# Vertical UV wall printer on a floor track

**Who needs it, and why**
- Firms that decorate walls in shops, schools and offices want to print pictures straight onto the wall.
- They buy through equipment dealers, carry the printer by van, and set it up and take it down at each site.

**What it must do**
- Print from 0.5 m or lower up to at least 2.0 m above the floor, over at least 4.8 m of wall per set-up.
- Print at 0.5 m/s or faster, with the jets within 3 mm of the wall.
- Reach over skirting boards up to 60 mm thick.
- Print in full colour, with white for dark walls, and carry at least 0.5 l of UV-curing ink.

**Limits**
- Floor strip: at most 6.6 m by 0.75 m.
- Standing height with the print unit lowered: at most 2.75 m.
- Taken down, no piece longer than 1.9 m. Total mass at most 90 kg.
- Single-phase mains of 110 to 230 V through an IEC 60320 C14 inlet, 2000 W at most.

**Loads and safety**
- It withstands a 200 N push along the wall on the front of the print unit, and 200 N on the operator's screen.
- Moving parts pass the screen with the 25 mm finger gap of ISO 13854.
- It has an emergency stop, and the print unit must not drop when power fails.

**Use**
- Indoors, on hard, level floors.

**Volume and supply**
- 300 a year.
- Our shop welds, mills, saws, turns, laser-cuts, bends and assembles. Outside firms supply castings, mouldings, forgings, extrusions, gears, coatings and circuit boards.

---

**Which way to scan**

The picture can be built from level passes or upright ones. Level passes would start and stop the whole base at every stroke, which I estimate at 43 kg, with the printhead on top of a 2 m mast. Upright passes move only the carriage and head, about 7 kg. So the head scans up and down, the base steps along between bands, and a short third axis moves the head to the wall.

The 1.9 m limit on loose pieces shapes everything long. Pulley and stop need about 0.2 m above the highest jet, so even at the brief's limit the mast is about 2 m tall and has to be jointed. I make it from 900, 600 and 780 mm lengths of 40 x 80 profile. The track is 1700, 1500, 1400 and 1400 mm of 40 x 40 profile. Dowels in the core holes line up each joint, and strips in the slots hold it.

**A base that can't leave its track**

The rails stand 600 mm apart on seven cross members and fourteen braked casters. A 10 mm deck spanning that width would weigh 9.1 kg (600 x 562 x 10). A deck 312 mm wide with four steel stub axles weighs 5.8 kg, both before any windows are cut, so I take that and pay for it in bending.

The worst case is the 200 N push with the head at the top. 200 N x 2.19 m / 0.51 m of wheelbase puts 860 N on one pair of wheels. The mast stands nearer one rail, so that side takes about five eighths, and with its share of the weight one wheel carries about 660 N. It acts 141.5 mm outside its block. On a 16 mm axle that is 660 x 141.5 / 402 = 232 MPa, and normalised C45 yields at about 340 MPa. The same case would lift the other end of the base, so under each wheel a steel hook runs in the rail's slot with 0.5 mm of play.

The two wheels on the wall side centre on the chamfers of their rail's slot. The other two are plain and float, so the rails needn't be exactly parallel, though the hooks' necks leave only 0.6 mm each way.

For the drive I weigh powered wheels against a belt. Accelerating 43 kg at 1.5 m/s² takes 65 N. A driven pair of acetal wheels under half the weight grips with about 42 N at a friction of 0.2, and any slip would shift a band. So an open HTD 5M belt lies along the track, and a 24-tooth pulley under the deck climbs along it. The 0.64 N m servo with a 10:1 reducer gives 0.64 x 10 x 0.9 / 0.0191 = 302 N.

**Rollers on the mast**

A ball rail for the lift would bridge a mast joint and have to come off at every site. Instead, six acetal rollers grip the mast's own corners. Three of them sit on axles 1 mm eccentric, which take up tolerance and wear. The section ends are milled square so that the rollers cross the joints.

The carriage and head weigh 69 N. The 1.27 N m servo with a 5:1 reducer gives 1.27 x 5 x 0.9 / 0.0191 = 299 N, and it has a power-off brake. At 0.6 m/s the pulley turns 5 times a second and the motor 1500 times a minute, half its rated speed. Above the lower pulley, the belt, the pulley's flange and the rubber buffer leave openings about 10 mm wide, enough for a fingertip to reach the nip. A 1 mm steel plate under the buffer's screw shuts them, with 1 mm of play to belt and flange.

The mast is only 40 mm deep towards the wall, so a 20 x 40 brace leans from the cabinet's top to the mast on the aisle side.

**Keeping 3 mm from the wall**

The head slides 120 mm on two 12 mm ball guides. A stepper with a Tr8x2 screw moves it at 30 mm/s, and the screw holds its place unpowered. Two ultrasonic probes measure the wall. While the lift runs at 600 mm/s, the head can follow a slope of 30 in 600, or 1 in 20. The nozzles lie 1 mm behind the rim of the nose hood, so the rim meets the wall first.

Six channels feed the printhead: four colours at 100 ml each, and a 200 ml white tank with a stirrer that serves two. A new printhead drops onto two dowel pins.

**Making 300 a year**

That number doesn't carry moulds or dies for the large covers. Track, mast and brace are standard 6063 profile, sawn and drilled. Thick plates and blocks are 6061, laser-cut or sawn where the outline is simple and milled where a seat or groove matters. The cabinet is DC01 sheet, 1.2 mm thick in its walls, bent and welded. The head's covers are 5052 sheet, since the head is lifted on every pass. Wheels and rollers are turned from acetal. Motors, reducers, guides, supplies, drives, lamp, printhead and tablet are bought.

**Cables**

The harness climbs from the cabinet through a duct on the brace and a drag chain to the carriage. Its thicker cable is 6 mm, so the chain's 48 mm radius is 8 diameters. A free loop goes on to the head and lets it slide out. The lift's peak of 600 N x 0.6 m/s, at 74% efficiency, is about 490 W, or 10 A of the 48 V supply's 12.5 A. Travel waits while the lift runs.

**Building and servicing it**

The deck is built complete and run onto the track from the near end, where its hooks enter the open slots. The belt is then threaded, clamped and tensioned with two jack screws. The lower mast, lift drive and cabinet follow. The carriage slides down the lower mast before the upper sections go on, and then the lift belt, brace and chain. The head is wired on the bench before its cover closes. In service, a side panel opens a 205 x 590 mm hatch, and the electronics come out on one plate.

**Check against the brief**

- Print height: met, 0.42 to 2.30 m from stop to stop. Print length: met, 5.37 m from stop to stop and about 5.27 m between the limit switches.
- Speed: 0.6 m/s is within the drive's rating. Print quality at that speed, and the 3 mm gap on real walls, are to be tested.
- Skirting: met with the casters turned along the track. The nozzles then reach 71 mm past the outermost caster knob. Behind a 60 mm skirting that leaves about 14 mm for a hollow wall. A knob turned towards the wall would leave a reach of only 44 mm, so the casters must be set before they are braked.
- Ink: met, 0.6 l with white.
- Floor strip: met, 6.0 by 0.64 m, or 0.70 m with caster knobs turned outwards. Height with the carriage low: met, 2.5 m.
- Longest piece: met, 1.76 m for a rail with its joint strips left in.
- Mass: met on paper. My sum with the full track is 80 kg, and the data sheet says the same, but the first machine must be weighed.
- Power: the 2000 W limit is met, as the supplies draw about 900 W at most. The 10 A inlet isn't shown to suffice at 110 V. It carries 8.2 A if their power factor is near 1, so both must be ordered with power factor correction, which the parts list doesn't ask for yet.
- 200 N on the screen: to be tested. Pressed in the middle, it bends the arm with 200 N x 72 mm over 129 mm³, or 112 MPa. The press also twists the arm, most near the screen's right edge, and the sheet under its foot is only 2 mm thick. Both have to be calculated before the test, and thickened if they yield.
- 200 N on the head: to be tested. The nose arm's root sees 200 N x 128 mm = 26 N m, which two M4 screws hold on a 5 mm lever, 2.6 kN each. With the head out, the push also twists the carriage with 200 N x 316 mm = 63 N m. Six roller coves take that on a 14 mm lever, about 750 N each plus preload, and I trust the acetal there least. Its contact pressure has to be worked out before release, and so does the mast's lower joint, which sees 200 N x 1.19 m = 238 N m.
- Screen gap: not yet shown. It is 25.2 mm from the cradle to the carriage plate as drawn, and 0.2 mm won't cover the tolerances of a welded cabinet. The cradle must move to the right by their sum.
- Stop: met in principle. The button drops a relay that disables both drives, cuts the motor supply and lamp, and lets the lift brake close, which also holds the head in a power failure. That takes 69 N x 19.1 mm / 5 = 0.26 N m at the motor, and the brake's rating has still to be confirmed against it.

I accept some weak spots. At the top of the lift the head's cable loop rises to about 2.8 m, so low ceilings limit the stroke, and about 1 m of chain stands free above its fixed end. The casters have no height adjustment, and up to 1.24 m of rail spans between them, so a poor floor will show in the print. The deck sags about 1 mm, and the limit switches are set with the base on the track. Travel has no brake, so the base's coasting after a stop must be worked out. Two hazards I leave open, not accepted: the lift belt's lower pulley turns in the open below its guard plate, and the rollers pass the cabinet's wall with only 9 mm. Both need a risk assessment, the pulley a cover that isn't drawn yet, and the rollers the guard described next. One need is missed, and I don't accept that: before release the carriage must be guarded so that it can't catch a finger against the mast, the cabinet or the tie that joins them. A wider gap to the cabinet won't do, since that tie has to pass between the rollers. What has to be worked out is a cover for the rollers that lets the tie and the plates on the mast's aisle side through, and makes no new trap at the cabinet's top. The model doesn't have it. A cross member and two casters straddle the third track joint, so some of their screws must come out to part it.

design.py (build123d, millimetres) builds the pieces and their assembly, and ends with product, the parts list, where each made piece names the folder of its shop programs. Part 1 of 4:

FILE: design.py
"""Vertical UV wall printer on a floor track. x runs across the track, y along it; the printed wall stands on the -x side."""
import math
from collections import defaultdict, namedtuple
from itertools import accumulate

from build123d import *


UP, DOWN, RIGHT, LEFT, BACK, FRONT = (0, 0, 1), (0, 0, -1), (1, 0, 0), (-1, 0, 0), (0, 1, 0), (0, -1, 0)
BOTH = (-1, 1)
CUT = Mode.SUBTRACT
Screws = namedtuple("Screws", "standard d length places")


def spots(points, way=UP, along=None):
    """A place at each point, with its z axis along way."""
    return [Plane(p, x_dir=along or (BACK if abs(Vector(way).X) > 0.9 else RIGHT), z_dir=way).location for p in points]


def square(side, other=None):
    return [(a * side / 2, b * (other or side) / 2) for a in BOTH for b in BOTH]


# Standard sizes
CAP, BUTTON, SUNK, GRUB, BOLT = "ISO4762", "ISO7380", "ISO10642", "ISO4026", "ISO4017"
PITCH = {3: 0.5, 4: 0.7, 5: 0.8, 6: 1, 8: 1.25}
TAP_DRILL = {3: 2.5, 4: 3.3, 5: 4.2, 6: 5, 8: 6.8}
CLEARANCE = {3: 3.4, 4: 4.5, 5: 5.5, 6: 6.6, 8: 9}
CAP_HEAD = {3: 5.5, 4: 7, 5: 8.5, 6: 10, 8: 13}
BUTTON_HEAD = {3: 5.7, 4: 7.6, 5: 9.5, 6: 10.5, 8: 14}
HEX_KEY = {CAP: {3: 2.5, 4: 3, 5: 4, 6: 5, 8: 6}, BUTTON: {3: 2, 4: 2.5, 5: 3, 6: 4, 8: 5}, SUNK: {3: 2, 4: 2.5, 5: 3, 6: 4, 8: 5}, GRUB: {4: 2, 6: 3}}
CLINCH = {3: (4.2, 6.3, 1.5), 4: (5.4, 7.9, 2), 5: (6.4, 8.7, 2)}  # shank, body, height
STANDOFF_D = {3: 4.2, 4: 7.1}
B608, B6901, B6902 = (8, 22, 7), (12, 24, 6), (15, 28, 7)
TIGHT_IN_METAL, TIGHT_IN_ACETAL, JOURNAL_PLAY, SHOULDER = 0.015, 0.08, 0.01, 4
SEAT_6902, JOURNAL_THREAD, NEMA_PILOT, LEAD_IN = 27.99, 11, 22, 0.5
KEY_W, KEY_L, KEY_DEPTH, SHAFT_D = 5, 18, 3, 14  # DIN 6885 A
BUFFER_D, BUFFER_H, SCREW_WAY = 25, 15, 16  # the rubber gives 4.5 before metal meets metal
BUFFER_SCREWS = Screws(BUTTON, 8, 25, spots([(0, 0, BUFFER_H)]))

# 40-series slot 8 and 20-series slot 6 profiles: half a slot, as (across, depth)
MODULE, PROFILE_R, LIP, SLOT_DEPTH, SLOT_W, MOUTH = 40, 3, 3.5, 13, 8.2, 0.6
SLOT_8 = [(SLOT_W / 2 + MOUTH + 2, -2), (SLOT_W / 2, MOUTH), (SLOT_W / 2, LIP), (10, LIP), (10, 8.7), (5.7, SLOT_DEPTH)]
SLOT_6 = [(3.1, -1), (3.1, 1.8), (5.5, 1.8), (5.5, 3.5), (2.9, 6.1)]
SLOT_Y = (-MODULE / 2, MODULE / 2)
STRIP_L, STRIP_W, STRIP_T, STRIP_HOLES = 120, 16, 6, (-48, -20, 20, 48)
DOWEL_D, DOWEL_L, DOWEL_TIGHT, DOWEL_SLIP, DOWEL_FREE = 8, 40, 7.98, 8.02, 8.3  # ISO 2338 pins in the core holes line up every seam

# HTD 5M belts, 3.6 thick: a back of 1.6 and teeth of 2. The teeth are drawn in the track's anchors only
BELT_W, BACKING, TOOTH_H, BELT_PITCH, TEETH, GROOVE_W, GROOVE_DEPTH, BELT_SQUEEZE = 15, 1.6, 2, 5, 24, 3.2, 2.2, 0.2
CHANNEL = BACKING - BELT_SQUEEZE  # in each clamp, which so presses the teeth into their grooves
PULLEY_TIP, PULLEY_W, PULLEY_FLANGE, HUB_D, HUB_L = 18.5, 19, 44, 30, 8
BELT_BACK = PULLEY_TIP + BACKING
DEGREES_PER_MM = 360 / (TEETH * BELT_PITCH)

# Track
TRACK_START, SECTIONS, RAIL_X, CASTER_H = -1640, (1700, 1500, 1400, 1400), 300, 75
SECTION_Y = list(accumulate(SECTIONS, initial=TRACK_START))
RAIL_Z, RAIL_TOP, RAIL_INNER = CASTER_H + MODULE / 2, CASTER_H + MODULE, RAIL_X - MODULE / 2
CROSS_Y = (-1495, -250, 200, 1320, 1690, 2960, 4275)
CASTER_Y = (-1410, -295, 300, 1280, 1800, 2985, 4225)
CASTER_WHEEL, CASTER_TRAIL, CASTER_HOLES, CASTER_PLATE = 50, 10, 84, 2.5
ANGLE, ANGLE_T, ANGLE_H, ANGLE_HOLE = 40, 4, 36, 24
TRAVEL_BELT_X, ANCHOR_T, ANCHOR_CLAMP_T, ANCHOR_L, ANCHOR_TEETH = -25, 6, 13, 60, 11
ANCHOR_TOP = ANCHOR_T + ANCHOR_CLAMP_T
ANCHOR_SCREWS = Screws(CAP, 6, 16, spots([(s * 42, -s * MODULE / 2, ANCHOR_T) for s in BOTH]))
ANCHOR_CLAMP_SCREWS = Screws(SUNK, 4, 20, spots([(x, y, ANCHOR_TOP) for x, y in square(32, MODULE)]))
JACK, JACK_RISE, JACK_GAP = 20, 11, 15  # the travel belt's tensioners
JACK_Y = CROSS_Y[-1] - MODULE - ANGLE - JACK_GAP - JACK / 2
JACKS = [Pos(s * (RAIL_INNER - JACK / 2), JACK_Y, RAIL_Z) * Rot(0, 0, 90 - 90 * s) for s in BOTH]
JACK_BLOCK_SCREWS = Screws(BUTTON, 8, 30, spots([(-JACK / 2, 0, 0)], LEFT))
JACK_SCREWS = Screws(BOLT, 6, 80, spots([(s * (RAIL_INNER - JACK / 2), CROSS_Y[-1] - MODULE - ANGLE_T - 80, RAIL_Z + JACK_RISE) for s in BOTH], FRONT))

# Base: heights from the top of the deck
DECK_Z = 205
DECK_W, DECK_L, DECK_Y, SKIRT, COVER_T, DECK_T = 320, 570, -10, 35, 1.5, 10
DECK_UNDER = -COVER_T - DECK_T
BLOCK_W, BLOCK_L, BLOCK_H, BLOCK_POCKET, WHEELBASE = 64, 55, 67, 44, 510
BLOCK_X = DECK_W / 2 - COVER_T - BLOCK_W / 2
# The deck is narrower than the track, so each block is given a stub axle with a wheel and a hook that reach the rail
WHEEL_D, WHEEL_W, AXLE_D, AXLE_SEAT, AXLE_FLAT, AXLE_SCREW_X, SHORT_SPACER = 44, 24, 16, 38, 7, 9, 5
AXLE_DROP = DECK_Z + DECK_UNDER - RAIL_TOP - WHEEL_D / 2
AXLE_REACH = RAIL_X - WHEEL_W / 2 - BLOCK_X
BLOCK_SCREWS = Screws(CAP, 6, 75, spots([(x, y, -BLOCK_H) for x, y in square(40, 38)], DOWN))
AXLE_SCREWS = Screws(GRUB, 6, 20, spots([(AXLE_SCREW_X, AXLE_FLAT + 20, -AXLE_DROP)], BACK))
WHEEL_CENTRE = Pos(RAIL_X - BLOCK_X, 0, -AXLE_DROP)
HOOK_L, HOOK_W, HOOK_T, HOOK_PLAY, SWEEP_GAP, SWEEPER_CHEEK, SWEEPER_TOP, SWEEPER_BORE = 76, 16, 4, 0.5, 1, 11, 16, 16.02
SWEEPER_FOOT, SWEEPER_INNER, HOOK_SPACER = SWEEP_GAP - WHEEL_D / 2, -WHEEL_W / 2 - 1, SWEEP_GAP + LIP + HOOK_PLAY
HOOK_SCREWS = Screws(CAP, 4, 30, spots([(0, s * (HOOK_L / 2 - 6), 0) for s in BOTH]))
SWEEPER_SCREWS = Screws(GRUB, 4, 8, spots([(SWEEPER_INNER - SWEEPER_CHEEK / 2, 0, SWEEPER_TOP)]))
DECK_COVER_SCREWS = Screws(BUTTON, 4, 8, spots([(s * 148, y, 0) for s in BOTH for y in (-200, 20)]))
SKIRT_SCREWS = Screws(BUTTON, 4, 10, spots([(BLOCK_W / 2 + COVER_T, 0, -12)], RIGHT))
BLOCKS = [Pos(s * BLOCK_X, DECK_Y + e * WHEELBASE / 2, DECK_UNDER) * Rot(0, 0, 90 - 90 * s) for s in BOTH for e in BOTH]
CABLE_WAY, CABLE_WAY_D = (32, -75), 36
POST, POST_DROP, POST_REACH, COUNTERBORE = 30, 56, (157.5, 217.5), (11, 9.5)  # the far stop block stands further out, as the rails end sooner there
POSTS = [Pos(TRAVEL_BELT_X, DECK_Y + s * (reach - POST / 2), DECK_UNDER) * Rot(0, 0, 90 + 90 * s) for s, reach in zip(BOTH, POST_REACH)]
POST_SCREWS = Screws(CAP, 6, 55, spots([(s * 8, 0, COUNTERBORE[1] - POST_DROP) for s in BOTH], DOWN))
LIMIT_AT, LIMIT_T = (31, -48, -51), 2  # each end's switch finds the belt anchor 50 before the buffer
LIMIT_SCREWS = Screws(BUTTON, 4, 10, spots([(POST / 2 + LIMIT_T, s * 9, -36) for s in BOTH], RIGHT))
GUARD_X, GUARD_L, GUARD_T = -47, 116, 1.5
GUARD_SCREWS = Screws(BUTTON, 4, 8, spots([(GUARD_X - 9, DECK_Y + s * 30, DECK_UNDER - GUARD_T) for s in BOTH], DOWN))

# Drives: 60 mm servo flange (pilot 50, circle 70), planetary output (pilot 40, circle 52)
SERVO, SERVO_PILOT, SERVO_SQUARE, OUTPUT_PILOT, OUTPUT_SQUARE = 60, 50, 70 / math.sqrt(2), 40, 52 / math.sqrt(2)
TRAVEL_SERVO_L, LIFT_SERVO_L, SOCKET_OFF, REDUCER_L, ANGLE_OUT, ANGLE_UP, DRIVE_PLATE_T = 80, 150, 14, 70, 54, 60, 10
SERVO_SCREWS = Screws(CAP, 5, 16, spots([(x, y, 7) for x, y in square(SERVO_SQUARE)]))
REDUCER_SCREWS = Screws(SUNK, 5, 20, spots([(x, y, -DRIVE_PLATE_T) for x, y in square(OUTPUT_SQUARE)], DOWN))
PULLEY_SCREWS = Screws(GRUB, 4, 8, spots([(0, -HUB_D / 2, PULLEY_W + HUB_L / 2)], FRONT))
TRAVEL_DROP, BRACKET_DROP, IDLER_D, SHIM_T = 31, 32, 32, 1
IDLER_SCREWS = Screws(BUTTON, 8, 30, spots([(0, 0, SHIM_T + PULLEY_W)]))
TRAVEL_DRIVE = spots([(TRAVEL_BELT_X + PULLEY_W / 2 + SHIM_T + DRIVE_PLATE_T, DECK_Y, DECK_UNDER - TRAVEL_DROP)], RIGHT)[0]
IDLER_SIDE = BELT_BACK + IDLER_D / 2
IDLER_DROP = DECK_Z + DECK_UNDER - TRAVEL_DROP - (RAIL_TOP + ANCHOR_T + BACKING + IDLER_D / 2)
TRAVEL_BRACKET_SCREWS = Screws(CAP, 5, 70, spots([(s * 48, -BRACKET_DROP, -DRIVE_PLATE_T / 2) for s in BOTH], FRONT))

# Mast
MAST_X, SHOE_T, MAST_SECTIONS = -75, 10, (900, 600, 780)
MAST_Z = list(accumulate(MAST_SECTIONS, initial=SHOE_T))
MAST_LEFT, MAST_RIGHT = MAST_X - MODULE / 2, MAST_X + MODULE / 2
LIFT_Z, TOP_PULLEY_Z, SIDE_PLATE_T, SIDE_PLATE_W, BUFFER_OFF = 70, 2225, 8, 68, 37.5
PULLEY_GUARD_T = 1  # the carriage plate passes the guard's screw with 1.6
LIFT_DRIVE = spots([(MAST_RIGHT + DRIVE_PLATE_T, 0, LIFT_Z)], RIGHT)[0]
LIFT_BEARING, MAST_HEAD = spots([(MAST_LEFT - SIDE_PLATE_T, 0, z) for z in (LIFT_Z, TOP_PULLEY_Z)], LEFT, FRONT)
LIFT_BELT_X = MAST_LEFT - SIDE_PLATE_T - SHIM_T - PULLEY_W / 2
SHOE = (-128, -34, -46, 125)
SHOE_SCREWS = Screws(CAP, 6, 20, spots([(-118, -35, SHOE_T), (-118, 35, SHOE_T), (-110, 112, SHOE_T), (-50, 112, SHOE_T), (-50, 55, SHOE_T)]))
MAST_SCREWS = Screws(SUNK, 8, 30, spots([(MAST_X, y, 0) for y in SLOT_Y], DOWN))
BEARING_PLATE_SCREWS = Screws(SUNK, 6, 20, spots([(x, y, 0) for x in SLOT_Y for y in (-45, 36)]))
REDUCER_PLATE_SCREWS = Screws(SUNK, 6, 20, spots([(x, y, 0) for x in SLOT_Y for y in (-48, 68)]))
TOP_BRACKET_SCREWS = Screws(SUNK, 6, 20, spots([(x, y, 0) for x in SLOT_Y for y in (-36, 31)]))
TENSION_BLOCK_SCREWS = Screws(BUTTON, 6, 20, spots([(x, 57, 0) for x in SLOT_Y]))
TENSION_SCREWS = Screws(CAP, 4, 30, spots([(s * 8, 65, -SIDE_PLATE_T / 2) for s in BOTH], BACK))
SEAM_PLATE, SEAM_PLATE_T = Pos(MAST_RIGHT, 0, MAST_Z[1]), 6
SEAM_SCREWS = Screws(CAP, 6, 16, spots([(SEAM_PLATE_T, y, z) for z in STRIP_HOLES for y in SLOT_Y], RIGHT))

# Cabinet
CAB_X, CAB_FRONT, CAB_STEP, CAB_BACK, CAB_RECESS, CAB_H = 60, -185, -110, 60, -30, 757
BROW_Z, BROW_ANGLE, WALL, TOP_T, FLANGE_T = 716, 37, 1.2, 2, 3
BROW_Y = CAB_FRONT + (CAB_H - BROW_Z) / math.tan(math.radians(BROW_ANGLE))
BROW = Pos(0, CAB_FRONT, BROW_Z) * Rot(BROW_ANGLE, 0, 0) * Pos(0, 38, 0)
FLANGE_SCREWS = Screws(BUTTON, 5, 12, spots([(x, y, FLANGE_T) for x, y in ((-43, -217), (43, -217), (-84, -243), (70, -243), (-84, -128), (72, -128), (72, 40), (15, 72))]))
HATCH = (-165, 40, 85, 675)
PANEL_SCREWS = Screws(BUTTON, 4, 8, spots([(CAB_X + WALL, y, z) for y in (HATCH[0] - 8, HATCH[1] + 8) for z in (100, 380, 660)], RIGHT))
SIDE_COVER = (-98, -42, 365, 620)
SIDE_COVER_SCREWS = Screws(BUTTON, 3, 5, spots([(CAB_RECESS - WALL, -70, z) for z in (SIDE_COVER[2] + 8, SIDE_COVER[3] - 8)], LEFT))
SLOT_COVER_SCREWS = Screws(BUTTON, 4, 10, spots([(CAB_RECESS + 32, s * 40, WALL) for s in BOTH]))
BLANKING_SCREWS = Screws(BUTTON, 3, 5, spots([(CAB_RECESS, -16, 313 + 32 * k) for k in range(3)], LEFT))  # they shut three spare fixing points
EARTH_Y, EARTH_PAD, TOOTHED_T, LUG_T, LUG_L, LUG_D, NUT_H = -142, 14, 0.5, 0.8, 14, 4, 3.2  # a pad of bare steel is masked from the powder coat round each earth screw
EARTH_BAR_SCREWS = Screws(BUTTON, 4, 8, spots([(-CAB_X, EARTH_Y, 307 + 32 * k) for k in range(4)], LEFT))
EARTH_SCREWS = Screws(BUTTON, 4, 12, spots([(-CAB_X, EARTH_Y, 49)], LEFT))
PANEL_EARTH_SCREWS = Screws(BUTTON, 4, 12, spots([(CAB_X + WALL, -156, 260)], RIGHT))
DECK_EARTH_SCREWS = Screws(BUTTON, 4, 10, spots([(-28, -168, TOOTHED_T + LUG_T)]))
STOP_AT, RESET_AT, INLET_AT = (CAB_X, -75, 715), (CAB_X, -25, 715), (CAB_X, -135, 42)
LIFT_SWITCH_AT, HARNESS_AT = (45, CAB_BACK - WALL, 150), (18, 38, CAB_H)
GLANDS_AT = [(CAB_X + WALL, y, 530) for y in (-140, -112)]
GLANDS = {"Gland": 12, "Split gland": 16}  # for the tablet's supply, and for its USB lead with moulded plugs
FAN_AT, FAN, FAN_T = (CAB_X, -100, 150), 60, 15
FAN_SCREWS = Screws(BUTTON, 4, 10, spots([(CAB_X + WALL, FAN_AT[1] + y, FAN_AT[2] + z) for y, z in square(50)], RIGHT))
INLET_SCREWS = Screws(BUTTON, 3, 8, spots([(CAB_X + 3, INLET_AT[1], INLET_AT[2] + s * 20) for s in BOTH], RIGHT))

# Electronics plate: each unit's width, height, depth and middle (y, z)
MOUNT_X, MOUNT_T, BOARD_T, BOARD_LIFT = CAB_RECESS + 6, 2, 1.6, 6
MOUNT_FACE = MOUNT_X + MOUNT_T
UNITS = {"Motor supply": (124, 225, 41, [(-99, 220)]), "Logic supply": (97, 159, 30, [(-112, 430)]), "Servo drive": (34, 118, 50, [(-38, 410), (4, 410)]),
         "Stepper driver": (86, 50, 21, [(-12, 502)]), "Contactor": (58, 45, 48, [(-20, 558)])}
UNIT_HOLES = {name: (3, [(0, s * (h / 2 - 10)) for s in BOTH]) for name, (_, h, _, _) in UNITS.items()}
UNIT_HOLES |= {"Motor supply": (4, square(50, 150)), "Logic supply": (3, [(0, -39), (0, 39)])}
UNIT_SCREWS = [Screws(BUTTON, d, 6, spots([(MOUNT_X, y + u, z + v) for y, z in UNITS[name][3] for u, v in holes], LEFT)) for name, (d, holes) in UNIT_HOLES.items()]
MOUNT_SCREWS = Screws(BUTTON, 4, 6, spots([(MOUNT_FACE, y, z) for y, z in ((-75, 99), (-75, 341), (25, 341), (-75, 661), (25, 661))], RIGHT))
PRINT_BOARD, STOP_BOARD, HEAD_BOARD, OUTPUT_BOARD, BOARD_EDGE = (100, 120), (90, 66), (90, 90), (86, 52), 4
PRINT_BOARD_AT, STOP_BOARD_AT = spots([(MOUNT_FACE + BOARD_LIFT, y, z) for y, z in ((-110, 590), (-10, 620))], RIGHT)
STOP_SOCKETS = {"supply": (-26, -25), "stop": (-26, 25), "reset": (-10, 26), "contactor": (-10, -26), "stepper": (24, -25), "brake": (8, -26), "head": (34, 12), "fan": (-36, 0),
                "mirror": (2, 26), "enable": (14, 26), "logic": (27, 26)}

# Brace and tie
BRACE_L, BRACE_LEAN, BRACE_W, BRACE_D, BRACKET_T = 1058, 5, 20, 40, 3
BRACE = Pos(-43.5, 0, 1815) * Rot(0, -BRACE_LEAN, 0)
ROUND_PLATE_R, ROUND_PLATE = 52, Pos(MAST_RIGHT, 0, 1681)
ROUND_PLATE_SCREWS = Screws(BUTTON, 6, 12, spots([(BRACKET_T, SLOT_Y[1], s * 25) for s in BOTH], RIGHT))
KNOBS = [BRACE * p for p in spots([(0, -BRACE_D / 2 - BRACKET_T, z) for z in (-94, -173)], FRONT, UP)]
PIVOT_SCREWS = Screws(BUTTON, 5, 8, [BRACE * p for p in spots([(0, -BRACE_D / 2 - BRACKET_T, -128)], FRONT, UP)])
BRACE_PIN = (BRACE * Pos(0, 0, 22 - BRACE_L)).position
BRACE_FEET = [Pos(BRACE_PIN.X, 0, CAB_H) * Rot(0, 0, a) * Pos(0, BRACE_D / 2, 0) for a in (0, 180)]
BRACE_SCREWS = Screws(BUTTON, 5, 8, spots([(0, BRACKET_T, BRACE_PIN.Z - CAB_H)], BACK))
BRACE_FOOT_SCREWS = Screws(BUTTON, 5, 10, spots([(0, 21, BRACKET_T)]))
DUCT, DUCT_SIDE, DUCT_BORE, DUCT_PITCH, DUCT_RIBS, DUCT_OFF = BRACE * Pos(0, BRACE_D / 2, -960), 16, 12, 20, 16, 11
DUCT_L = DUCT_RIBS * DUCT_PITCH
DUCT_SCREWS = Screws(BUTTON, 5, 8, spots([(0, BRACKET_T, z) for z in (-9, DUCT_L + 9)], BACK))

# Drag chain: fixed on the brace at half the lift, it bends over and hangs behind the mast to the carriage
CHAIN_H, CHAIN_W, CHAIN_BORE, CHAIN_R, CHAIN_PITCH, CHAIN_LINKS, CHAIN_FOOT = 20, 22, 15, 48, 25, 47, 30
CHAIN_X, CHAIN_Y, CHAIN_Z, CHAIN_END_Z, CHAIN_END_L = 30, 53, 1270, 245, CHAIN_FOOT + CHAIN_PITCH
HEAD_CABLE_D, REACH_CABLE_D, CABLE_GAP = 6, 5, 0.2  # the harness: two chain cables for bends of 7.5 diameters, side by side and tied to both end brackets
CHAIN_FIXED, CHAIN_MOVING = Pos(CHAIN_X, CHAIN_Y, CHAIN_Z) * Rot(0, 0, 180), Pos(CHAIN_X - 2 * CHAIN_R, CHAIN_Y, CHAIN_END_Z)
CHAIN_SCREWS = Screws(BUTTON, 4, 6, spots([(-CHAIN_H / 2 - BRACKET_T, 0, z) for z in (8, 22)], LEFT))
CHAIN_POST_SCREWS = Screws(BUTTON, 5, 8, [BRACE * p for p in spots([(0, BRACE_D / 2 + BRACKET_T, z) for z in (-544, -522)], BACK)])

TIE = Pos(MAST_RIGHT, 0, CAB_H)
TIE_MAST_SCREWS = Screws(BUTTON, 6, 12, spots([(BRACKET_T, y, 26) for y in SLOT_Y], RIGHT))
TIE_SCREWS = Screws(BUTTON, 5, 10, spots([(42, s * 15, BRACKET_T) for s in BOTH]))

# Tablet; it stands to the right of the cabinet's middle, so that plate and rollers pass it with the 25 finger gap of ISO 13854
TABLET_W, TABLET_H, TABLET_T, TABLET_TILT, BEZEL = 245, 146, 10, 55, 11
TABLET = Pos(26, -147, 824) * Rot(TABLET_TILT, 0, 0)
CRADLE_T, FOOT_D, FOOT_T, STAND_W, STAND_T, CLIP_L, CLIP_W = 3, 50, 7, 40, 5, 36, 7
FOOT_SCREWS = Screws(BUTTON, 4, 16, spots([(s * 11, 0, FOOT_T + STAND_T) for s in BOTH]))
CLIP_SCREWS = Screws(BUTTON, 3, 8, spots([(s * 11, CLIP_W / 2, -CRADLE_T) for s in BOTH], DOWN))
CLIPS = [Rot(0, 0, a) * Pos(0, TABLET_H / 2, -TABLET_T) for a in (0, 180)]
CRADLE_STUDS = spots([(s * 11 - TABLET.position.X, 27, -TABLET_T) for s in BOTH], DOWN)

# Carriage: heights from the underside of the head
HEAD_Z = 333
PLATE_X, PLATE_T, PLATE_BACK = -125, 10, 98
ROLLER_D, ROLLER_FLANGE, ROLLER_L, ROLLER_RECESS, ROLLER_Z, ECCENTRIC = 28, 35, 72, 7, (-8, 38, 84), 1
ROLLER_Y = MODULE + ROLLER_D / 2
COVE_R = PROFILE_R + 0.5  # the rollers' coves bear on the mast's corners at 45 degrees
COVE_RELIEF = round((COVE_R - PROFILE_R) * (1 - math.sqrt(0.5)), 2)
WAIST_D, WAIST_W = ROLLER_D - 2 * COVE_RELIEF, MODULE + 2 * COVE_RELIEF
ROLLER_OFF = MAST_X - ROLLER_L / 2 - PLATE_X
LONG_SPACER, WASHER_T = ROLLER_L - ROLLER_RECESS - 2 * B6901[2], 1.6
AXLE_END = ROLLER_OFF + ROLLER_L - ROLLER_RECESS
AXLE_END_SCREWS = Screws(BUTTON, 8, 12, spots([(0, 0, AXLE_END + WASHER_T)]))
SPIGOT_D, SPIGOT_L, AXLE_HEX = 12, 4, 18
ROLLER_SCREWS = Screws(SUNK, 6, 16, spots([(PLATE_X - PLATE_T, s * ROLLER_Y, z + ECCENTRIC * (s > 0)) for s in BOTH for z in ROLLER_Z], LEFT))
CLAMP_W, CLAMP_T, CLAMP_Z, CLAMP_PLATE_L, CLAMP_PLATE_T, CLAMP_TEETH = 29, 24, (2, 175), 85, 8, 8  # teeth for each end of the belt
CLAMP_FACE, CLAMP_SCREW_Z = -PULLEY_TIP, [CLAMP_Z[1] - BELT_PITCH * k for k in (1.5, 7.5, 13.5)]
CLAMP_BLOCK_SCREWS = Screws(SUNK, 5, 16, spots([(PLATE_X - PLATE_T, CLAMP_FACE + CLAMP_T / 2, z) for z in (20, 58, 96)], LEFT))
CLAMP_SCREWS = Screws(CAP, 3, 16, spots([(LIFT_BELT_X + s * 11, CLAMP_FACE - CLAMP_PLATE_T, z) for s in BOTH for z in CLAMP_SCREW_Z], FRONT))

# Reach slide: two MGN12 rails with two MGN12C blocks each, and a NEMA 17 stepper with a Tr8x2 screw
STROKE, GUIDE_Y, GUIDE_T, GUIDE_END, GUIDE_MID, GUIDE_H = 120, 74, 14, 76, 77, 76
GUIDE_FACE, GUIDE_LOW, GUIDE_HIGH = GUIDE_Y + GUIDE_T, GUIDE_MID - GUIDE_H / 2, GUIDE_MID + GUIDE_H / 2
GUIDE_Z, GUIDE_RAIL_L, GUIDE_RAIL_W, SLIDER_L, SLIDER_H, SLIDER_HOLES = (GUIDE_MID - 20, GUIDE_MID + 20), 195, 12, 35, 13, square(15, 20)
GUIDE_RAIL_X, SLIDER_X = PLATE_X + 1 + GUIDE_RAIL_L / 2, [PLATE_X + STROKE + SLIDER_L / 2 + k * (SLIDER_L + 1) for k in (0, 1)]
RAM_Y, RAM_T, RAM_DEPTH, RAM_FLANGE, DATUM_H = GUIDE_FACE + SLIDER_H, 8, 26, 4, 2
LEAD, LEAD_Y, MOTOR_PLATE_T, NUT_BLOCK_X = 2, RAM_Y + RAM_T + 15, 6, (GUIDE_END - 14, GUIDE_END - 2)
REACH_SWITCH_AT = (GUIDE_END + MOTOR_PLATE_T, LEAD_Y + 9, GUIDE_MID + 29)
GUIDE_RAILS = spots([(GUIDE_RAIL_X, GUIDE_FACE, z) for z in GUIDE_Z], BACK)
GUIDE_RAIL_SCREWS = Screws(CAP, 3, 10, spots([(25 * (k - 3.5), 0, 3.5) for k in range(8)]))
GUIDE_PLATE_SCREWS = Screws(SUNK, 5, 20, spots([(PLATE_X - PLATE_T, GUIDE_Y + GUIDE_T / 2, GUIDE_MID + z) for z in (-31, 0, 31)], LEFT))
MOTOR_PLATE_SCREWS = Screws(CAP, 5, 16, spots([(GUIDE_END + MOTOR_PLATE_T, GUIDE_Y + GUIDE_T / 2, GUIDE_MID + s * 30) for s in BOTH], RIGHT))
STEPPER_SCREWS = Screws(SUNK, 3, 10, spots([(GUIDE_END, LEAD_Y + y, GUIDE_MID + z) for y, z in square(31)], LEFT))
RAM_SCREWS = Screws(CAP, 3, 12, spots([(x + u, RAM_Y + RAM_T + 1, z + v) for x in SLIDER_X for z in GUIDE_Z for u, v in SLIDER_HOLES], BACK))
NUT_BLOCK_SCREWS = Screws(CAP, 4, 35, spots([(sum(NUT_BLOCK_X) / 2, LEAD_Y + 14, GUIDE_MID + s * 16) for s in BOTH], BACK))
LEAD_NUT_SCREWS = Screws(CAP, 3, 10, spots([(NUT_BLOCK_X[0] - 3.5, LEAD_Y + y, GUIDE_MID + z) for y, z in square(16 / math.sqrt(2))], LEFT))
FLAG_SCREWS = Screws(BUTTON, 3, 8, spots([(x, GUIDE_Y + GUIDE_T / 2, GUIDE_LOW - WALL) for x in (4, 20)], DOWN))
SHELF_Z, SHELF_T, SHELF_PLUG, SHELF_GLAND = 160, BRACKET_T, (-55, 57), (-56, 102)
SHELF_SCREWS = Screws(BUTTON, 4, 10, spots([(x, GUIDE_Y - SHELF_T, GUIDE_HIGH - 6) for x in (-26, -2)], FRONT))

# Head
HEAD_X, HEAD_INNER, HEAD_FRONT, HEAD_H, SKIN, FRAME_T = -222, -137, -163, 117, 1.5, 6
HEAD_BACK, HEEL, FRAME_X = RAM_Y + RAM_T, 36, HEAD_INNER - FRAME_T
BOX_X, BOX_FRONT, BOX_BACK, BOX_TOP, BOX_KNEE = -168, -134, 51, 222, 203
TANK_X, TANK_Y, TANK, CELL_Y, OUTLET_Z, TRAY_Z, TANK_CAP_D, TANK_CAP_H = -194, (-103, -46, 11), (44, 54, 107.4), 12, -3, 113, 44, 27
BEAD_D, BEAD_Z, CAP_FINGERS, CAP_SLIT_W, CAP_SLIT_L = 14.7, (-9, -7, -6), 8, 1, 6  # the tank caps' beads: tip, crest and root
NOSE_X, NOSE_FRONT, NOSE_BACK, NOSE_Z, NOSE_PLATE_T = -274, -22, 42, (67, 173), 6
NOSE_INNER = NOSE_X + NOSE_PLATE_T
NOZZLE_Y, NOZZLE_Z, NOZZLE_BACK, DAMPER_PITCH = 6, 99, 0.5, 7  # the nozzles lie behind the plate's face, and the hood's rim meets the wall first
DATUM_PINS, DATUM_TIGHT = [Pos(s * 15, 23.5) for s in BOTH], 2.98  # a new printhead drops on these two ISO 2338 pins
ARM_T, ARM_Z = 10, (71, 110)
ARM_Y = NOSE_BACK - SKIN - ARM_T / 2
PRINTHEAD = spots([(NOSE_INNER, NOZZLE_Y, NOZZLE_Z)], RIGHT)[0]
POINTER_AT, LOWER_PROBE_AT = (NOSE_INNER, NOZZLE_Y, 149), (HEAD_X, -36, 34)
UPPER_PROBE_AT = (HEAD_X, 62, 103)
HEAD_GLAND_AT, LAMP_PLUG_AT, STIRRER_AT = (-153, -8, HEAD_H), (-208, -62, 0), (TANK_X, TANK_Y[0], TRAY_Z - SKIN)
PILLAR_D, PILLARS = 10, [(-133, 21), (-133, 50), (68, 88)]
HEAD_BOARD_AT, OUTPUT_BOARD_AT = spots([(FRAME_X - BOARD_LIFT, y, z) for y, z in ((-77, 52), (19, 40))], LEFT, FRONT)
OUTPUT_SOCKETS = {"cable": (22, 16.5), "data": (22, 8), "control": (22, -1), "lamp": (27, -19), "heater": (-24, 20), "pointer": (-10, 20), "upper probe": (2, 20),
                  "lower probe": (14.5, -20), "stirrer": (4, -20), "level 1": (-5.5, -20), "level 2": (-16.5, -20), "level 3": (-28.5, -20)}
COVER_SCREWS = Screws(BUTTON, 4, 10, spots([(HEAD_X, y, z) for y, z in PILLARS], LEFT))
PILLAR_SCREWS = Screws(SUNK, 4, 16, spots([(HEAD_INNER, y, z) for y, z in PILLARS], RIGHT))
ARM_SCREWS = Screws(SUNK, 4, 16, spots([(HEAD_INNER, ARM_Y, z) for z in (ARM_Z[0] + 7, ARM_Z[1] - 7)], RIGHT))
NOSE_PLATE_SCREWS = Screws(SUNK, 3, 12, spots([(NOSE_X, ARM_Y - 0.5, sum(ARM_Z) / 2 + z) for z in (-14, 0, 14)], LEFT))
KNEE, KNEE_L = 20, 72
FRAME_SCREWS = Screws(SUNK, 5, 16, spots([(HEAD_INNER, RAM_Y - KNEE / 2, GUIDE_MID + z) for z in (-28, -6, 16)], RIGHT))
KNEE_SCREWS = Screws(BUTTON, 5, 20, spots([(FRAME_X - KNEE / 2, HEAD_BACK, GUIDE_MID + z) for z in (-17, 5, 27)], BACK))
KNEE_AT = Pos(FRAME_X - KNEE / 2, RAM_Y - KNEE / 2, GUIDE_MID)
LID_SCREWS = Screws(BUTTON, 3, 8, spots([(HEAD_INNER - FRAME_T / 2, y, HEAD_H) for y in (-145, -50, 60)]))
TRAY_SCREWS = Screws(BUTTON, 3, 6, spots([(FRAME_X - SKIN, y, TRAY_Z - 11) for y in (-105, -50, 18)], LEFT))
PRINTHEAD_SCREWS = Screws(CAP, 3, 8, spots([(NOSE_INNER + 3, NOZZLE_Y + y, NOZZLE_Z + z) for y, z in ((-15, -23.5), (15, -23.5), (0, 23.5))], RIGHT))
HOOD_SCREWS = Screws(BUTTON, 3, 8, spots([(x, NOSE_BACK, sum(ARM_Z) / 2 + 7) for x in (-250, -232)], BACK)
                     + [p for z, way in zip(NOSE_Z, (DOWN, UP)) for p in spots([(NOSE_X + NOSE_PLATE_T / 2, y, z) for y in (-16, 7)], way)])
LAMP_SCREWS = Screws(BUTTON, 3, 6, spots([(-238, y, NOSE_Z[0] + SKIN) for y in (-10, 24)]))

# Ranges, from stop to stop: on this mast the nozzles reach from 0.42 to 2.3 m high
TRAVEL = [CROSS_Y[0] + BUFFER_D / 2 - DECK_Y + POST_REACH[0], CROSS_Y[-1] - BUFFER_D / 2 - DECK_Y - POST_REACH[1]]
LIFT = [DECK_Z + LIFT_Z + BUFFER_OFF + BUFFER_D / 2 - HEAD_Z - CLAMP_Z[0], DECK_Z + TOP_PULLEY_Z - BUFFER_OFF - BUFFER_D / 2 - HEAD_Z - CLAMP_Z[1]]


# ---------------------------------------------------------------- Features, used inside BuildPart

def block(x0, x1, y0, y1, z0, z1, mode=Mode.ADD):
    with Locations((x0, y0, z0)):
        Box(x1 - x0, y1 - y0, z1 - z0, align=Align.MIN, mode=mode)


def rounds(d, z0, z1, places=(Pos(),), mode=Mode.ADD):
    """A boss, or with CUT a hole, from z0 to z1 along each place's axis."""
    with Locations(*[p * Pos(0, 0, (z0 + z1) / 2) for p in places]):
        Cylinder(d / 2, z1 - z0, mode=mode)


def pad(sketch, z0, z1, plane=Plane.XY, mode=Mode.ADD):
    extrude(plane.offset(z0) * sketch, amount=z1 - z0, dir=plane.z_dir, mode=mode)


def outline(points, radius=0):
    turn = sum(a[0] * b[1] - a[1] * b[0] for a, b in zip(points, points[1:] + points[:1]))
    with BuildSketch() as s:
        Polygon(*(points if turn > 0 else points[::-1]), align=None)
        if radius:
            fillet(s.vertices(), radius)
    return s.sketch


def oblong(u0, u1, v0, v1, radius=0):
    return outline([(u0, v0), (u1, v0), (u1, v1), (u0, v1)], radius)


def hexagon(flats):
    with BuildSketch() as s:
        RegularPolygon(flats / 2, 6, major_radius=False)
    return s.sketch


def turned(profile, mode=Mode.ADD):
    """A body of revolution about z through (diameter, z)."""
    revolve(Plane.XZ * outline([(d / 2, z) for d, z in profile]), Axis.Z, mode=mode)


def bent(path, t, radius=None):
    """The section of a bent sheet that lies to the left of path. The inside radius is one thickness unless given."""
    radius, path = radius or t, [Vector(*p) for p in path]
    ways = [(b - a).normalized() for a, b in zip(path, path[1:])]
    lefts = [Vector(-w.Y, w.X) for w in ways]
    other = [p + (a + b) * (t / (1 + a.dot(b))) for p, a, b in zip(path, lefts[:1] + lefts, lefts + lefts[-1:])]
    with BuildSketch() as s:
        Polygon(*[(p.X, p.Y) for p in path + other[::-1]], align=None)
        for k in range(1, len(path) - 1):
            outer, inner = (path[k], other[k]) if ways[k - 1].cross(ways[k]).Z > 0 else (other[k], path[k])
            fillet(s.vertices().sort_by_distance(outer)[0], radius + t)
            fillet(s.vertices().sort_by_distance(inner)[0], radius)
    return s.sketch


def pan(corners, heights, t, plane):
    """A sheet on plane with outside corners anticlockwise, and on each side a flange of that height (0 for none), relieved at its ends."""
    corners = [Vector(*p) for p in corners]
    ways = [(b - a).normalized() for a, b in zip(corners, corners[1:] + corners[:1])]
    backs = [2 * t * bool(h) for h in heights]
    flat = [p + (ways[k] * backs[k - 1] - ways[k - 1] * backs[k]) / ways[k - 1].cross(ways[k]).Z for k, p in enumerate(corners)]
    pad(outline([(p.X, p.Y) for p in flat]), 0, t, plane)
    for a, b, way, height in zip(flat, flat[1:] + flat[:1], ways, heights):
        if height:
            across = Plane(plane.location * Plane(b, x_dir=(way.Y, -way.X, 0), z_dir=-way).location)
            pad(bent([(-0.1, 0), (2 * t, 0), (2 * t, height)], t), 0.3, (b - a).length - 0.3, across)


def at(frames, screws):
    """The same screws, seen from outside each of those frames."""
    return screws._replace(places=[f * p for f in (frames if isinstance(frames, list) else [frames]) for p in screws.places])


def clearance_holes(*sets):
    for s in sets:
        rounds(CLEARANCE[s.d], -s.length, 0, s.places, CUT)
        if s.standard == SUNK:
            with Locations(*s.places):
                Cone(s.d / 2, 1.12 * s.d, 0.62 * s.d, align=(Align.CENTER, Align.CENTER, Align.MAX), mode=CUT)


def tapped_through(*sets, more=8):
    for s in sets:
        rounds(s.d, -s.length - more, 0, s.places, CUT)


def tapped_blind(*sets):
    """Tapped two pitches past the screw's tip, and drilled three more."""
    for s in sets:
        depth = math.ceil(s.length + 2 * PITCH[s.d])
        rounds(s.d, -depth, 0, s.places, CUT)
        rounds(TAP_DRILL[s.d], -math.ceil(depth + 3 * PITCH[s.d]), 0, s.places, CUT)


def clinch_holes(*sets):
    for s in sets:
        rounds(CLINCH[s.d][0], -s.length, 0, s.places, CUT)


def lead_in(d, places):
    with Locations(*places):
        Cone(d / 2, d / 2 + LEAD_IN, LEAD_IN, align=(Align.CENTER, Align.CENTER, Align.MAX), mode=CUT)


def dowel_seats(length, cores, first, last):
    """The pin is pressed into the end of one section, and slips into the start of the next. A second pin has room, and the splice strips draw the faces flush."""
    if not first:
        for d, core in zip((DOWEL_SLIP, DOWEL_FREE), cores):
            rounds(d, 0, DOWEL_L / 2 + 2, [core], CUT)
            lead_in(d, [core * Rot(180, 0, 0)])
    if not last:
        rounds(DOWEL_TIGHT, length - DOWEL_L / 2, length, cores, CUT)


def board_screws(size):
    return Screws(BUTTON, 3, 6, spots([(x, y, BOARD_T) for x, y in square(size[0] - 2 * BOARD_EDGE, size[1] - 2 * BOARD_EDGE)]))


def head_board_screws():
    return Screws(BUTTON, 3, 12, at(HEAD_BOARD_AT, board_screws(HEAD_BOARD)).places + at(OUTPUT_BOARD_AT, board_screws(OUTPUT_BOARD)).places)


def slotted(cells, module=MODULE):
    """A T-slot profile of one or two square cells."""
    large = module == MODULE
    half, middles = SLOT_8 if large else SLOT_6, [module * (k - (cells - 1) / 2) for k in range(cells)]
    slot = outline([(u, module / 2 - v) for u, v in half] + [(-u, module / 2 - v) for u, v in half[::-1]], 0.5)
    quarter = [(13, 5.7), (8.3, 10.4), (8.3, 18)] if large else [(6.1, 2.9), (2.8, 6.2), (2.8, 8.2)]
    upper = quarter + [(-u, v) for u, v in quarter[::-1]]
    void = outline(upper + [(-u, -v) for u, v in upper], 0.5)
    with BuildSketch() as s:
        RectangleRounded(cells * module, module, PROFILE_R if large else 1.5)
        with Locations(*[Pos(x, 0) * Rot(0, 0, a) for x in middles for a in (0, 180)], Pos(middles[0], 0) * Rot(0, 0, 90), Pos(middles[-1], 0) * Rot(0, 0, -90)):
            add(slot, mode=CUT)
        with Locations(*[(x, 0) for x in middles]):
            Circle(TAP_DRILL[8 if large else 5] / 2, mode=CUT)
        if large:
            with Locations(*square(cells * module - 10, module - 10)):
                RectangleRounded(6.6, 6.6, 1.5, mode=CUT)
        if cells == 2:
            add(void, mode=CUT)
    return s.sketch


def bearing_bore(bearing, tight, width, recess=0):
    """From the far end back to z = 0: two seats, whose shoulders lie 0.1 closer than the spacer is long."""
    seat, relief, inner = bearing[1] - tight, bearing[1] - 3, width - recess - bearing[2] - 0.1
    return [(seat + 2 * LEAD_IN, width), (seat, width - LEAD_IN), (seat, inner), (relief, inner),
            (relief, bearing[2]), (seat, bearing[2]), (seat, LEAD_IN), (seat + 2 * LEAD_IN, 0)]


def journal(bearing, start, end):
    """From its shoulder: the seat of two bearings and their spacer."""
    seat, shoulder = bearing[0] - JOURNAL_PLAY, bearing[0] + SHOULDER
    return [(shoulder, start - 1), (shoulder, start), (seat, start), (seat, end - 0.8), (seat - 1.6, end), (0, end)]


def keyway(z):
    with BuildSketch() as s:
        with Locations((z, 0)):
            SlotOverall(KEY_L, KEY_W)
    pad(s.sketch, SHAFT_D / 2 - KEY_DEPTH, SHAFT_D, Plane.ZX, CUT)


# ---------------------------------------------------------------- Track

def make_rail(length):
    with BuildPart() as p:
        pad(slotted(1), 0, length)
        dowel_seats(length, [Pos()], first=length == SECTIONS[0], last=False)
    return p.part


def make_cross_member():
    with BuildPart() as p:
        pad(slotted(2), 0, 2 * RAIL_INNER)
    return p.part


def make_corner_bracket():
    with BuildPart() as p:
        pad(outline([(0, 0), (ANGLE, 0), (ANGLE, ANGLE_T), (ANGLE_T, ANGLE_T), (ANGLE_T, ANGLE), (0, ANGLE)]), -ANGLE_H / 2, ANGLE_H / 2)
        rounds(CLEARANCE[8], 0, ANGLE_T, spots([(ANGLE_HOLE, 0, 0)], BACK) + spots([(0, ANGLE_HOLE, 0)], RIGHT), CUT)
    return p.part


def make_splice_strip():
    """Set screws bear on the slot's floor and jack the strip against its lips."""
    with BuildPart() as p:
        Box(STRIP_L, STRIP_W, STRIP_T)
        rounds(6, -STRIP_T, STRIP_T, spots([(x, 0, 0) for x in STRIP_HOLES]), CUT)
    return p.part


def make_belt_anchor():
    with BuildPart() as p:
        pad(oblong(-55, 55, -ANCHOR_L / 2, ANCHOR_L / 2, 6), 0, ANCHOR_T)
        with BuildSketch(Plane.XY.offset(ANCHOR_T)):  # grooves for the HTD 5M teeth
            with GridLocations(0, BELT_PITCH, 1, ANCHOR_TEETH):
                SlotOverall(BELT_W + 5, GROOVE_W)
        extrude(amount=-GROOVE_DEPTH, mode=CUT)
        clearance_holes(ANCHOR_SCREWS)
        tapped_through(ANCHOR_CLAMP_SCREWS)
    return p.part


def make_anchor_clamp():
    with BuildPart() as p:
        pad(oblong(-24, 24, -ANCHOR_L / 2, ANCHOR_L / 2, 4), ANCHOR_T, ANCHOR_TOP)
        block(-8, 8, -ANCHOR_L, ANCHOR_L, 0, ANCHOR_T + CHANNEL, CUT)
        clearance_holes(ANCHOR_CLAMP_SCREWS)
        rounds(8, 0, ANCHOR_TOP, mode=CUT)
    return p.part


def make_jack_block():
    """Its long screw pushes the far cross member, and the belt's anchor with it, along the rail; the corner brackets are then tightened."""
    with BuildPart() as p:
        Box(JACK, JACK, ANGLE_H)
        clearance_holes(JACK_BLOCK_SCREWS)
        rounds(JACK_SCREWS.d, -JACK, JACK, spots([(0, 0, JACK_RISE)], BACK), CUT)
    return p.part


# ---------------------------------------------------------------- Base

def deck_screws():
    return SHOE_SCREWS, FLANGE_SCREWS, SLOT_COVER_SCREWS, DECK_EARTH_SCREWS, DECK_COVER_SCREWS


def make_deck_plate():
    half_w, half_l = DECK_W / 2 - 4, DECK_L / 2 - 4
    with BuildPart() as p:
        pad(oblong(-half_w, half_w, DECK_Y - half_l, DECK_Y + half_l, 4), DECK_UNDER, -COVER_T)
        for window in ((86, 138, -175, -25), (86, 138, 5, 155), (0, 65, 92, 150), (-140, -98, -175, -75), (0, 55, -175, -112),
                       (20, 62, -40, 24), (-72, -14, -118, -72)):  # the plate stays whole between each pair of roller blocks
            pad(oblong(*window, 10), DECK_UNDER, 0, mode=CUT)
        rounds(CABLE_WAY_D, DECK_UNDER, 0, [Pos(*CABLE_WAY)], CUT)
        tapped_through(*deck_screws(), at(BLOCKS, BLOCK_SCREWS), at(POSTS, POST_SCREWS), at(TRAVEL_DRIVE, TRAVEL_BRACKET_SCREWS), GUARD_SCREWS)
    return p.part


def make_deck_cover():
    with BuildPart() as p:
        corners = [(-DECK_W / 2, -DECK_L / 2), (DECK_W / 2, -DECK_L / 2), (DECK_W / 2, DECK_L / 2), (-DECK_W / 2, DECK_L / 2)]
        pan(corners, [SKIRT] * 4, COVER_T, Plane((0, DECK_Y, 0), x_dir=RIGHT, z_dir=DOWN))
        rounds(CABLE_WAY_D, -COVER_T, 0, [Pos(*CABLE_WAY)], CUT)
        clearance_holes(*deck_screws(), at(BLOCKS, SKIRT_SCREWS))
    return p.part


def make_roller_block():
    axle = spots([(BLOCK_W / 2, 0, -AXLE_DROP)], RIGHT)
    with BuildPart() as p:
        pad(oblong(-BLOCK_W / 2, BLOCK_W / 2, -BLOCK_L / 2, BLOCK_L / 2, 2), -BLOCK_H, 0)
        pad(oblong(-13.5, 13.5, -23, 23, 6.5), -BLOCK_POCKET, 0, mode=CUT)
        rounds(AXLE_D, -BLOCK_W, 0, axle, CUT)
        lead_in(AXLE_D, axle)
        rounds(6, -26, 1, AXLE_SCREWS.places, CUT)
        clearance_holes(BLOCK_SCREWS)
        tapped_blind(SKIRT_SCREWS)
    return p.part


def make_wheel_axle():
    """It keeps its full size where it leaves the block; the set screw in the flat holds it both ways."""
    seat, face, flat = AXLE_D - 0.03, BLOCK_W / 2 - AXLE_REACH, AXLE_SCREW_X - AXLE_REACH
    start = face - AXLE_SEAT
    with BuildPart() as p:
        turned([(0, start), (seat - 2, start), (seat, start + 1), (seat, face), (AXLE_D, face), (AXLE_D, -1), *journal(B608, 0, PULLEY_W + JOURNAL_THREAD)])
        block(AXLE_FLAT, AXLE_D, -AXLE_D, AXLE_D, flat - 3.5, flat + 3.5, CUT)
    return p.part


def make_wheel(rib):
    """The ribbed wheels centre without play on the chamfers of one rail's slot, their tread just clear; the plain ones float on the other rail."""
    tread, seat, half = WHEEL_D - 0.2 * rib, SLOT_W / 2 + MOUTH, SLOT_W / 2 - 0.3
    flank = [(tread, seat + 0.1), (WHEEL_D + 2 * (seat - half), half), (WHEEL_D + 4, half), (WHEEL_D + 6, half - 1)]
    ridge = [(d, WHEEL_W / 2 - u) for d, u in flank] + [(d, WHEEL_W / 2 + u) for d, u in flank[::-1]]
    with BuildPart() as p:
        turned([(tread - 2, 0), (tread, 1), *(ridge if rib else []), (tread, WHEEL_W - 1), (tread - 2, WHEEL_W),
                *bearing_bore(B608, TIGHT_IN_ACETAL, WHEEL_W, WHEEL_W - PULLEY_W)])
    return p.part

def make_sweeper():
    """Forks round a wheel: its noses shut the nips, push the mains cord off the rail, and carry the hook."""
    inner, end, room = SWEEPER_INNER - SWEEPER_CHEEK, HOOK_L / 2, WHEEL_D / 2 + 4.5
    half, axle = [(end, SWEEPER_FOOT), (end, 0), (22, 0), (9, SWEEPER_TOP)], spots([(inner, 0, 0)], LEFT)
    with BuildPart() as p:
        with BuildSketch(Plane.YZ.offset(inner)) as s:
            Polygon(*half, *[(-y, z) for y, z in half[::-1]], align=None)
            fillet(s.vertices().group_by(SortBy.DISTANCE)[1], 10)
        extrude(amount=HOOK_W / 2 - inner)
        block(SWEEPER_INNER, HOOK_W, -room, room, -WHEEL_D, WHEEL_D, CUT)
        rounds(SWEEPER_BORE, -SWEEPER_CHEEK, 0, axle, CUT)
        lead_in(SWEEPER_BORE, axle)
        clearance_holes(HOOK_SCREWS)
        tapped_through(SWEEPER_SCREWS, more=2)
    return p.part


def make_rail_hook():
    """Runs free in the rail's top slot under the wheel, and catches under both lips before the wheel can lift."""
    top = SWEEPER_FOOT - HOOK_SPACER
    with BuildPart() as p:
        Box(HOOK_W, HOOK_L, HOOK_T)
        tapped_through(at(Pos(0, 0, HOOK_T / 2 - top), HOOK_SCREWS))
    return p.part


def make_spacer(bore, length):
    with BuildPart() as p:
        turned([(bore + 0.2, 0), (bore + SHOULDER, 0), (bore + SHOULDER, length), (bore + 0.2, length)])
    return p.part


def make_travel_bracket():
    with BuildPart() as p:
        pad(oblong(-55, 55, -BRACKET_DROP, TRAVEL_DROP, 2), -DRIVE_PLATE_T, 0)
        rounds(OUTPUT_PILOT, -DRIVE_PLATE_T, 0, mode=CUT)
        lead_in(OUTPUT_PILOT, [Pos()])
        clearance_holes(REDUCER_SCREWS)
        rounds(8, -DRIVE_PLATE_T, 0, [Pos(s * IDLER_SIDE, -IDLER_DROP) for s in BOTH], CUT)
        clearance_holes(TRAVEL_BRACKET_SCREWS)
    return p.part


def make_idler():
    with BuildPart() as p:
        turned([(IDLER_D - 1, 0), (IDLER_D, 0.5), (IDLER_D, PULLEY_W - 0.5), (IDLER_D - 1, PULLEY_W), *bearing_bore(B608, TIGHT_IN_METAL, PULLEY_W)])
    return p.part


def make_stop_block():
    with BuildPart() as p:
        block(-POST / 2, POST / 2, -POST / 2, POST / 2, -POST_DROP, 0)
        clearance_holes(POST_SCREWS)
        rounds(COUNTERBORE[0], 0, COUNTERBORE[1], POST_SCREWS.places, CUT)
        tapped_blind(LIMIT_SCREWS)
    return p.part


def make_switch_bracket():
    x, y, z = LIMIT_AT
    with BuildPart() as p:
        pad(bent([(POST / 2, -28), (POST / 2, z - LIMIT_T), (x + 10, z - LIMIT_T)], LIMIT_T), -POST / 2, 10 - y, Plane.XZ)
        rounds(8.2, -LIMIT_T, 0, [Pos(LIMIT_AT)], CUT)
        clearance_holes(LIMIT_SCREWS)
    return p.part


def make_belt_guard():
    front, back, mouth, inner = DECK_Y - GUARD_L / 2, DECK_Y + GUARD_L / 2, GUARD_X + 36, GUARD_X + GUARD_T
    with BuildPart() as p:
        pad(bent([(mouth, back), (GUARD_X, back), (GUARD_X, front), (mouth, front)], GUARD_T), DECK_UNDER - 67, DECK_UNDER - 5)
        pad(bent([(inner, DECK_UNDER - 20), (inner, DECK_UNDER), (GUARD_X - 16, DECK_UNDER)], GUARD_T), 12 - back, -12 - front, Plane.XZ)
        clearance_holes(GUARD_SCREWS)
    return p.part


# ---------------------------------------------------------------- Mast and brace

def make_mast(section):
    with BuildPart() as p:
        pad(slotted(2), 0, MAST_SECTIONS[section], Plane.XY.rotated((0, 0, 90)))
        dowel_seats(MAST_SECTIONS[section], [Pos(0, y) for y in SLOT_Y], first=section == 0, last=section == 2)
        if section == 0:
            rounds(20, -MODULE, MODULE, spots([(0, 0, LIFT_Z - SHOE_T)], RIGHT), CUT)  # the lift shaft's way
            rounds(8, 0, 24, [Pos(0, y) for y in SLOT_Y], CUT)
        for z in (LIFT_Z + BUFFER_OFF, TOP_PULLEY_Z - BUFFER_OFF, TOP_PULLEY_Z):  # room for the tips of the buffer and pulley screws
            if MAST_Z[section] < z < MAST_Z[section + 1]:
                rounds(SCREW_WAY, -4, 0, spots([(-MODULE / 2, 0, z - MAST_Z[section])], LEFT), CUT)
    return p.part


def make_seam_plate():
    """Screwed to two splice strips, it clamps the lips of both sections at the lower seam."""
    with BuildPart() as p:
        pad(oblong(-30, 30, -STRIP_L / 2, STRIP_L / 2, 4), 0, SEAM_PLATE_T, Plane.YZ)
        clearance_holes(SEAM_SCREWS)
    return p.part


def make_mast_shoe():
    with BuildPart() as p:
        pad(oblong(*SHOE, 6), 0, SHOE_T)
        clearance_holes(SHOE_SCREWS, MAST_SCREWS)
    return p.part


def make_bearing_plate():
    half, foot = SIDE_PLATE_W / 2, SHOE_T - LIFT_Z
    with BuildPart() as p:
        pad(outline([(-80, foot), (half, foot), (half, BUFFER_OFF + 8), (-half, BUFFER_OFF + 8), (-half, 10), (-80, foot + 25)], 3), -SIDE_PLATE_T, 0)
        rounds(SEAT_6902, -SIDE_PLATE_T, B6902[2] - SIDE_PLATE_T, mode=CUT)  # the mast shuts the bearing in
        rounds(25, -SIDE_PLATE_T, 0, mode=CUT)
        lead_in(SEAT_6902, spots([(0, 0, -SIDE_PLATE_T)], DOWN))
        rounds(8, -SIDE_PLATE_T, 0, [Pos(0, BUFFER_OFF)], CUT)
        clearance_holes(BEARING_PLATE_SCREWS)
    return p.part


def make_pulley_guard():
    """Shuts the nip between the lift belt's two runs and the lower pulley; the buffer's screw holds it."""
    half = PULLEY_TIP - TOOTH_H - 1
    with BuildPart() as p:
        pad(oblong(-half, half, -BUFFER_OFF, BUTTON_HEAD[8] / 2), 0, PULLEY_GUARD_T)
        rounds(PULLEY_FLANGE + 2, 0, PULLEY_GUARD_T, [Pos(0, -BUFFER_OFF)], CUT)
        rounds(CLEARANCE[8], 0, PULLEY_GUARD_T, mode=CUT)
    return p.part


def make_reducer_plate():
    with BuildPart() as p:
        pad(oblong(-SIDE_PLATE_W / 2, SIDE_PLATE_W / 2, SHOE_T - LIFT_Z, 78, 3), -DRIVE_PLATE_T, 0)
        rounds(OUTPUT_PILOT, -DRIVE_PLATE_T, 0, mode=CUT)
        lead_in(OUTPUT_PILOT, [Pos()])
        clearance_holes(REDUCER_SCREWS, REDUCER_PLATE_SCREWS)
    return p.part


SHAFT_BAR, SHAFT_IN = 18, SIDE_PLATE_T + MODULE + DRIVE_PLATE_T - 5
SHAFT_KEYS = (SHIM_T + 13, -SHAFT_IN - 16)
COLLAR_GAP = 0.8  # the 6902 alone locates the shaft, which floats in the reducer


def make_lift_shaft():
    end, collar, tip, fit = SHIM_T + PULLEY_W + HUB_L, COLLAR_GAP - SHAFT_IN, -SHAFT_IN - 30, SHAFT_D - 0.02
    with BuildPart() as p:
        turned([(0, tip), (fit - 1, tip), (fit, tip + 0.5), (fit, collar), (SHAFT_BAR, collar), (SHAFT_BAR, -SIDE_PLATE_T), (B6902[0] + 0.01, -SIDE_PLATE_T),
                (B6902[0] + 0.01, SHIM_T - 0.5), (B6902[0] - 0.15, SHIM_T), (fit, SHIM_T), (fit, end - 0.5), (fit - 1, end), (0, end)])
        for z in SHAFT_KEYS:
            keyway(z)
    return p.part


def make_top_bracket():
    with BuildPart() as p:
        pad(oblong(-30, 30, -BUFFER_OFF - 8, 42, 4), -SIDE_PLATE_T, 0)
        rounds(8, -SIDE_PLATE_T, 0, [Pos(), Pos(0, -BUFFER_OFF)], CUT)
        clearance_holes(TOP_BRACKET_SCREWS)
        tapped_blind(TENSION_SCREWS._replace(length=TENSION_SCREWS.length + 6))
    return p.part


def make_tension_block():
    """Its screws draw the top bracket up against the belt; the bracket's own four screws then lock it to the mast."""
    with BuildPart() as p:
        block(-30, 30, 49, 65, -SIDE_PLATE_T, 0)
        clearance_holes(TENSION_BLOCK_SCREWS, TENSION_SCREWS)
    return p.part


def make_brace():
    with BuildPart() as p:
        pad(slotted(2, BRACE_W), -BRACE_L, 0, Plane.XY.rotated((0, 0, 90)))
    return p.part


def make_round_plate():
    front, root = -BRACE_D / 2 - BRACKET_T, 2 * BRACKET_T + 1
    with BuildPart() as p:
        pad(bent([(0, 30), (0, front), (root + ROUND_PLATE_R + 1, front)], BRACKET_T), -ROUND_PLATE_R, ROUND_PLATE_R)
        with BuildSketch(Plane.XZ):
            with Locations((root, 0)):
                Rectangle(70, 120, align=(Align.MIN, Align.CENTER))
                Circle(ROUND_PLATE_R, mode=CUT)
        extrude(amount=40, mode=CUT)
        rounds(CLEARANCE[5], -BRACKET_T, 0, [ROUND_PLATE.inverse() * k for k in KNOBS], CUT)
        clearance_holes(ROUND_PLATE_SCREWS, at(ROUND_PLATE.inverse(), PIVOT_SCREWS))
    return p.part


def make_brace_foot():
    with BuildPart() as p:
        pad(bent([(0, 36), (0, 0), (30, 0)], BRACKET_T), -11, 11, Plane.YZ)
        clearance_holes(BRACE_SCREWS, BRACE_FOOT_SCREWS)
    return p.part


def make_chain_post():
    outer = CHAIN_X + CHAIN_H / 2 + BRACKET_T
    with BuildPart() as p:
        pad(bent([(-8, BRACE_D / 2), (outer, BRACE_D / 2), (outer, CHAIN_Y + CHAIN_W / 2)], BRACKET_T), CHAIN_Z - 8, CHAIN_Z + CHAIN_FOOT + 6)
        clearance_holes(CHAIN_POST_SCREWS, at(CHAIN_FIXED, CHAIN_SCREWS))
    return p.part


def make_mast_tie():
    with BuildPart() as p:
        pad(bent([(0, 38), (0, 0), (52, 0)], BRACKET_T), -30, 30, Plane.XZ)
        clearance_holes(TIE_MAST_SCREWS, TIE_SCREWS)
    return p.part
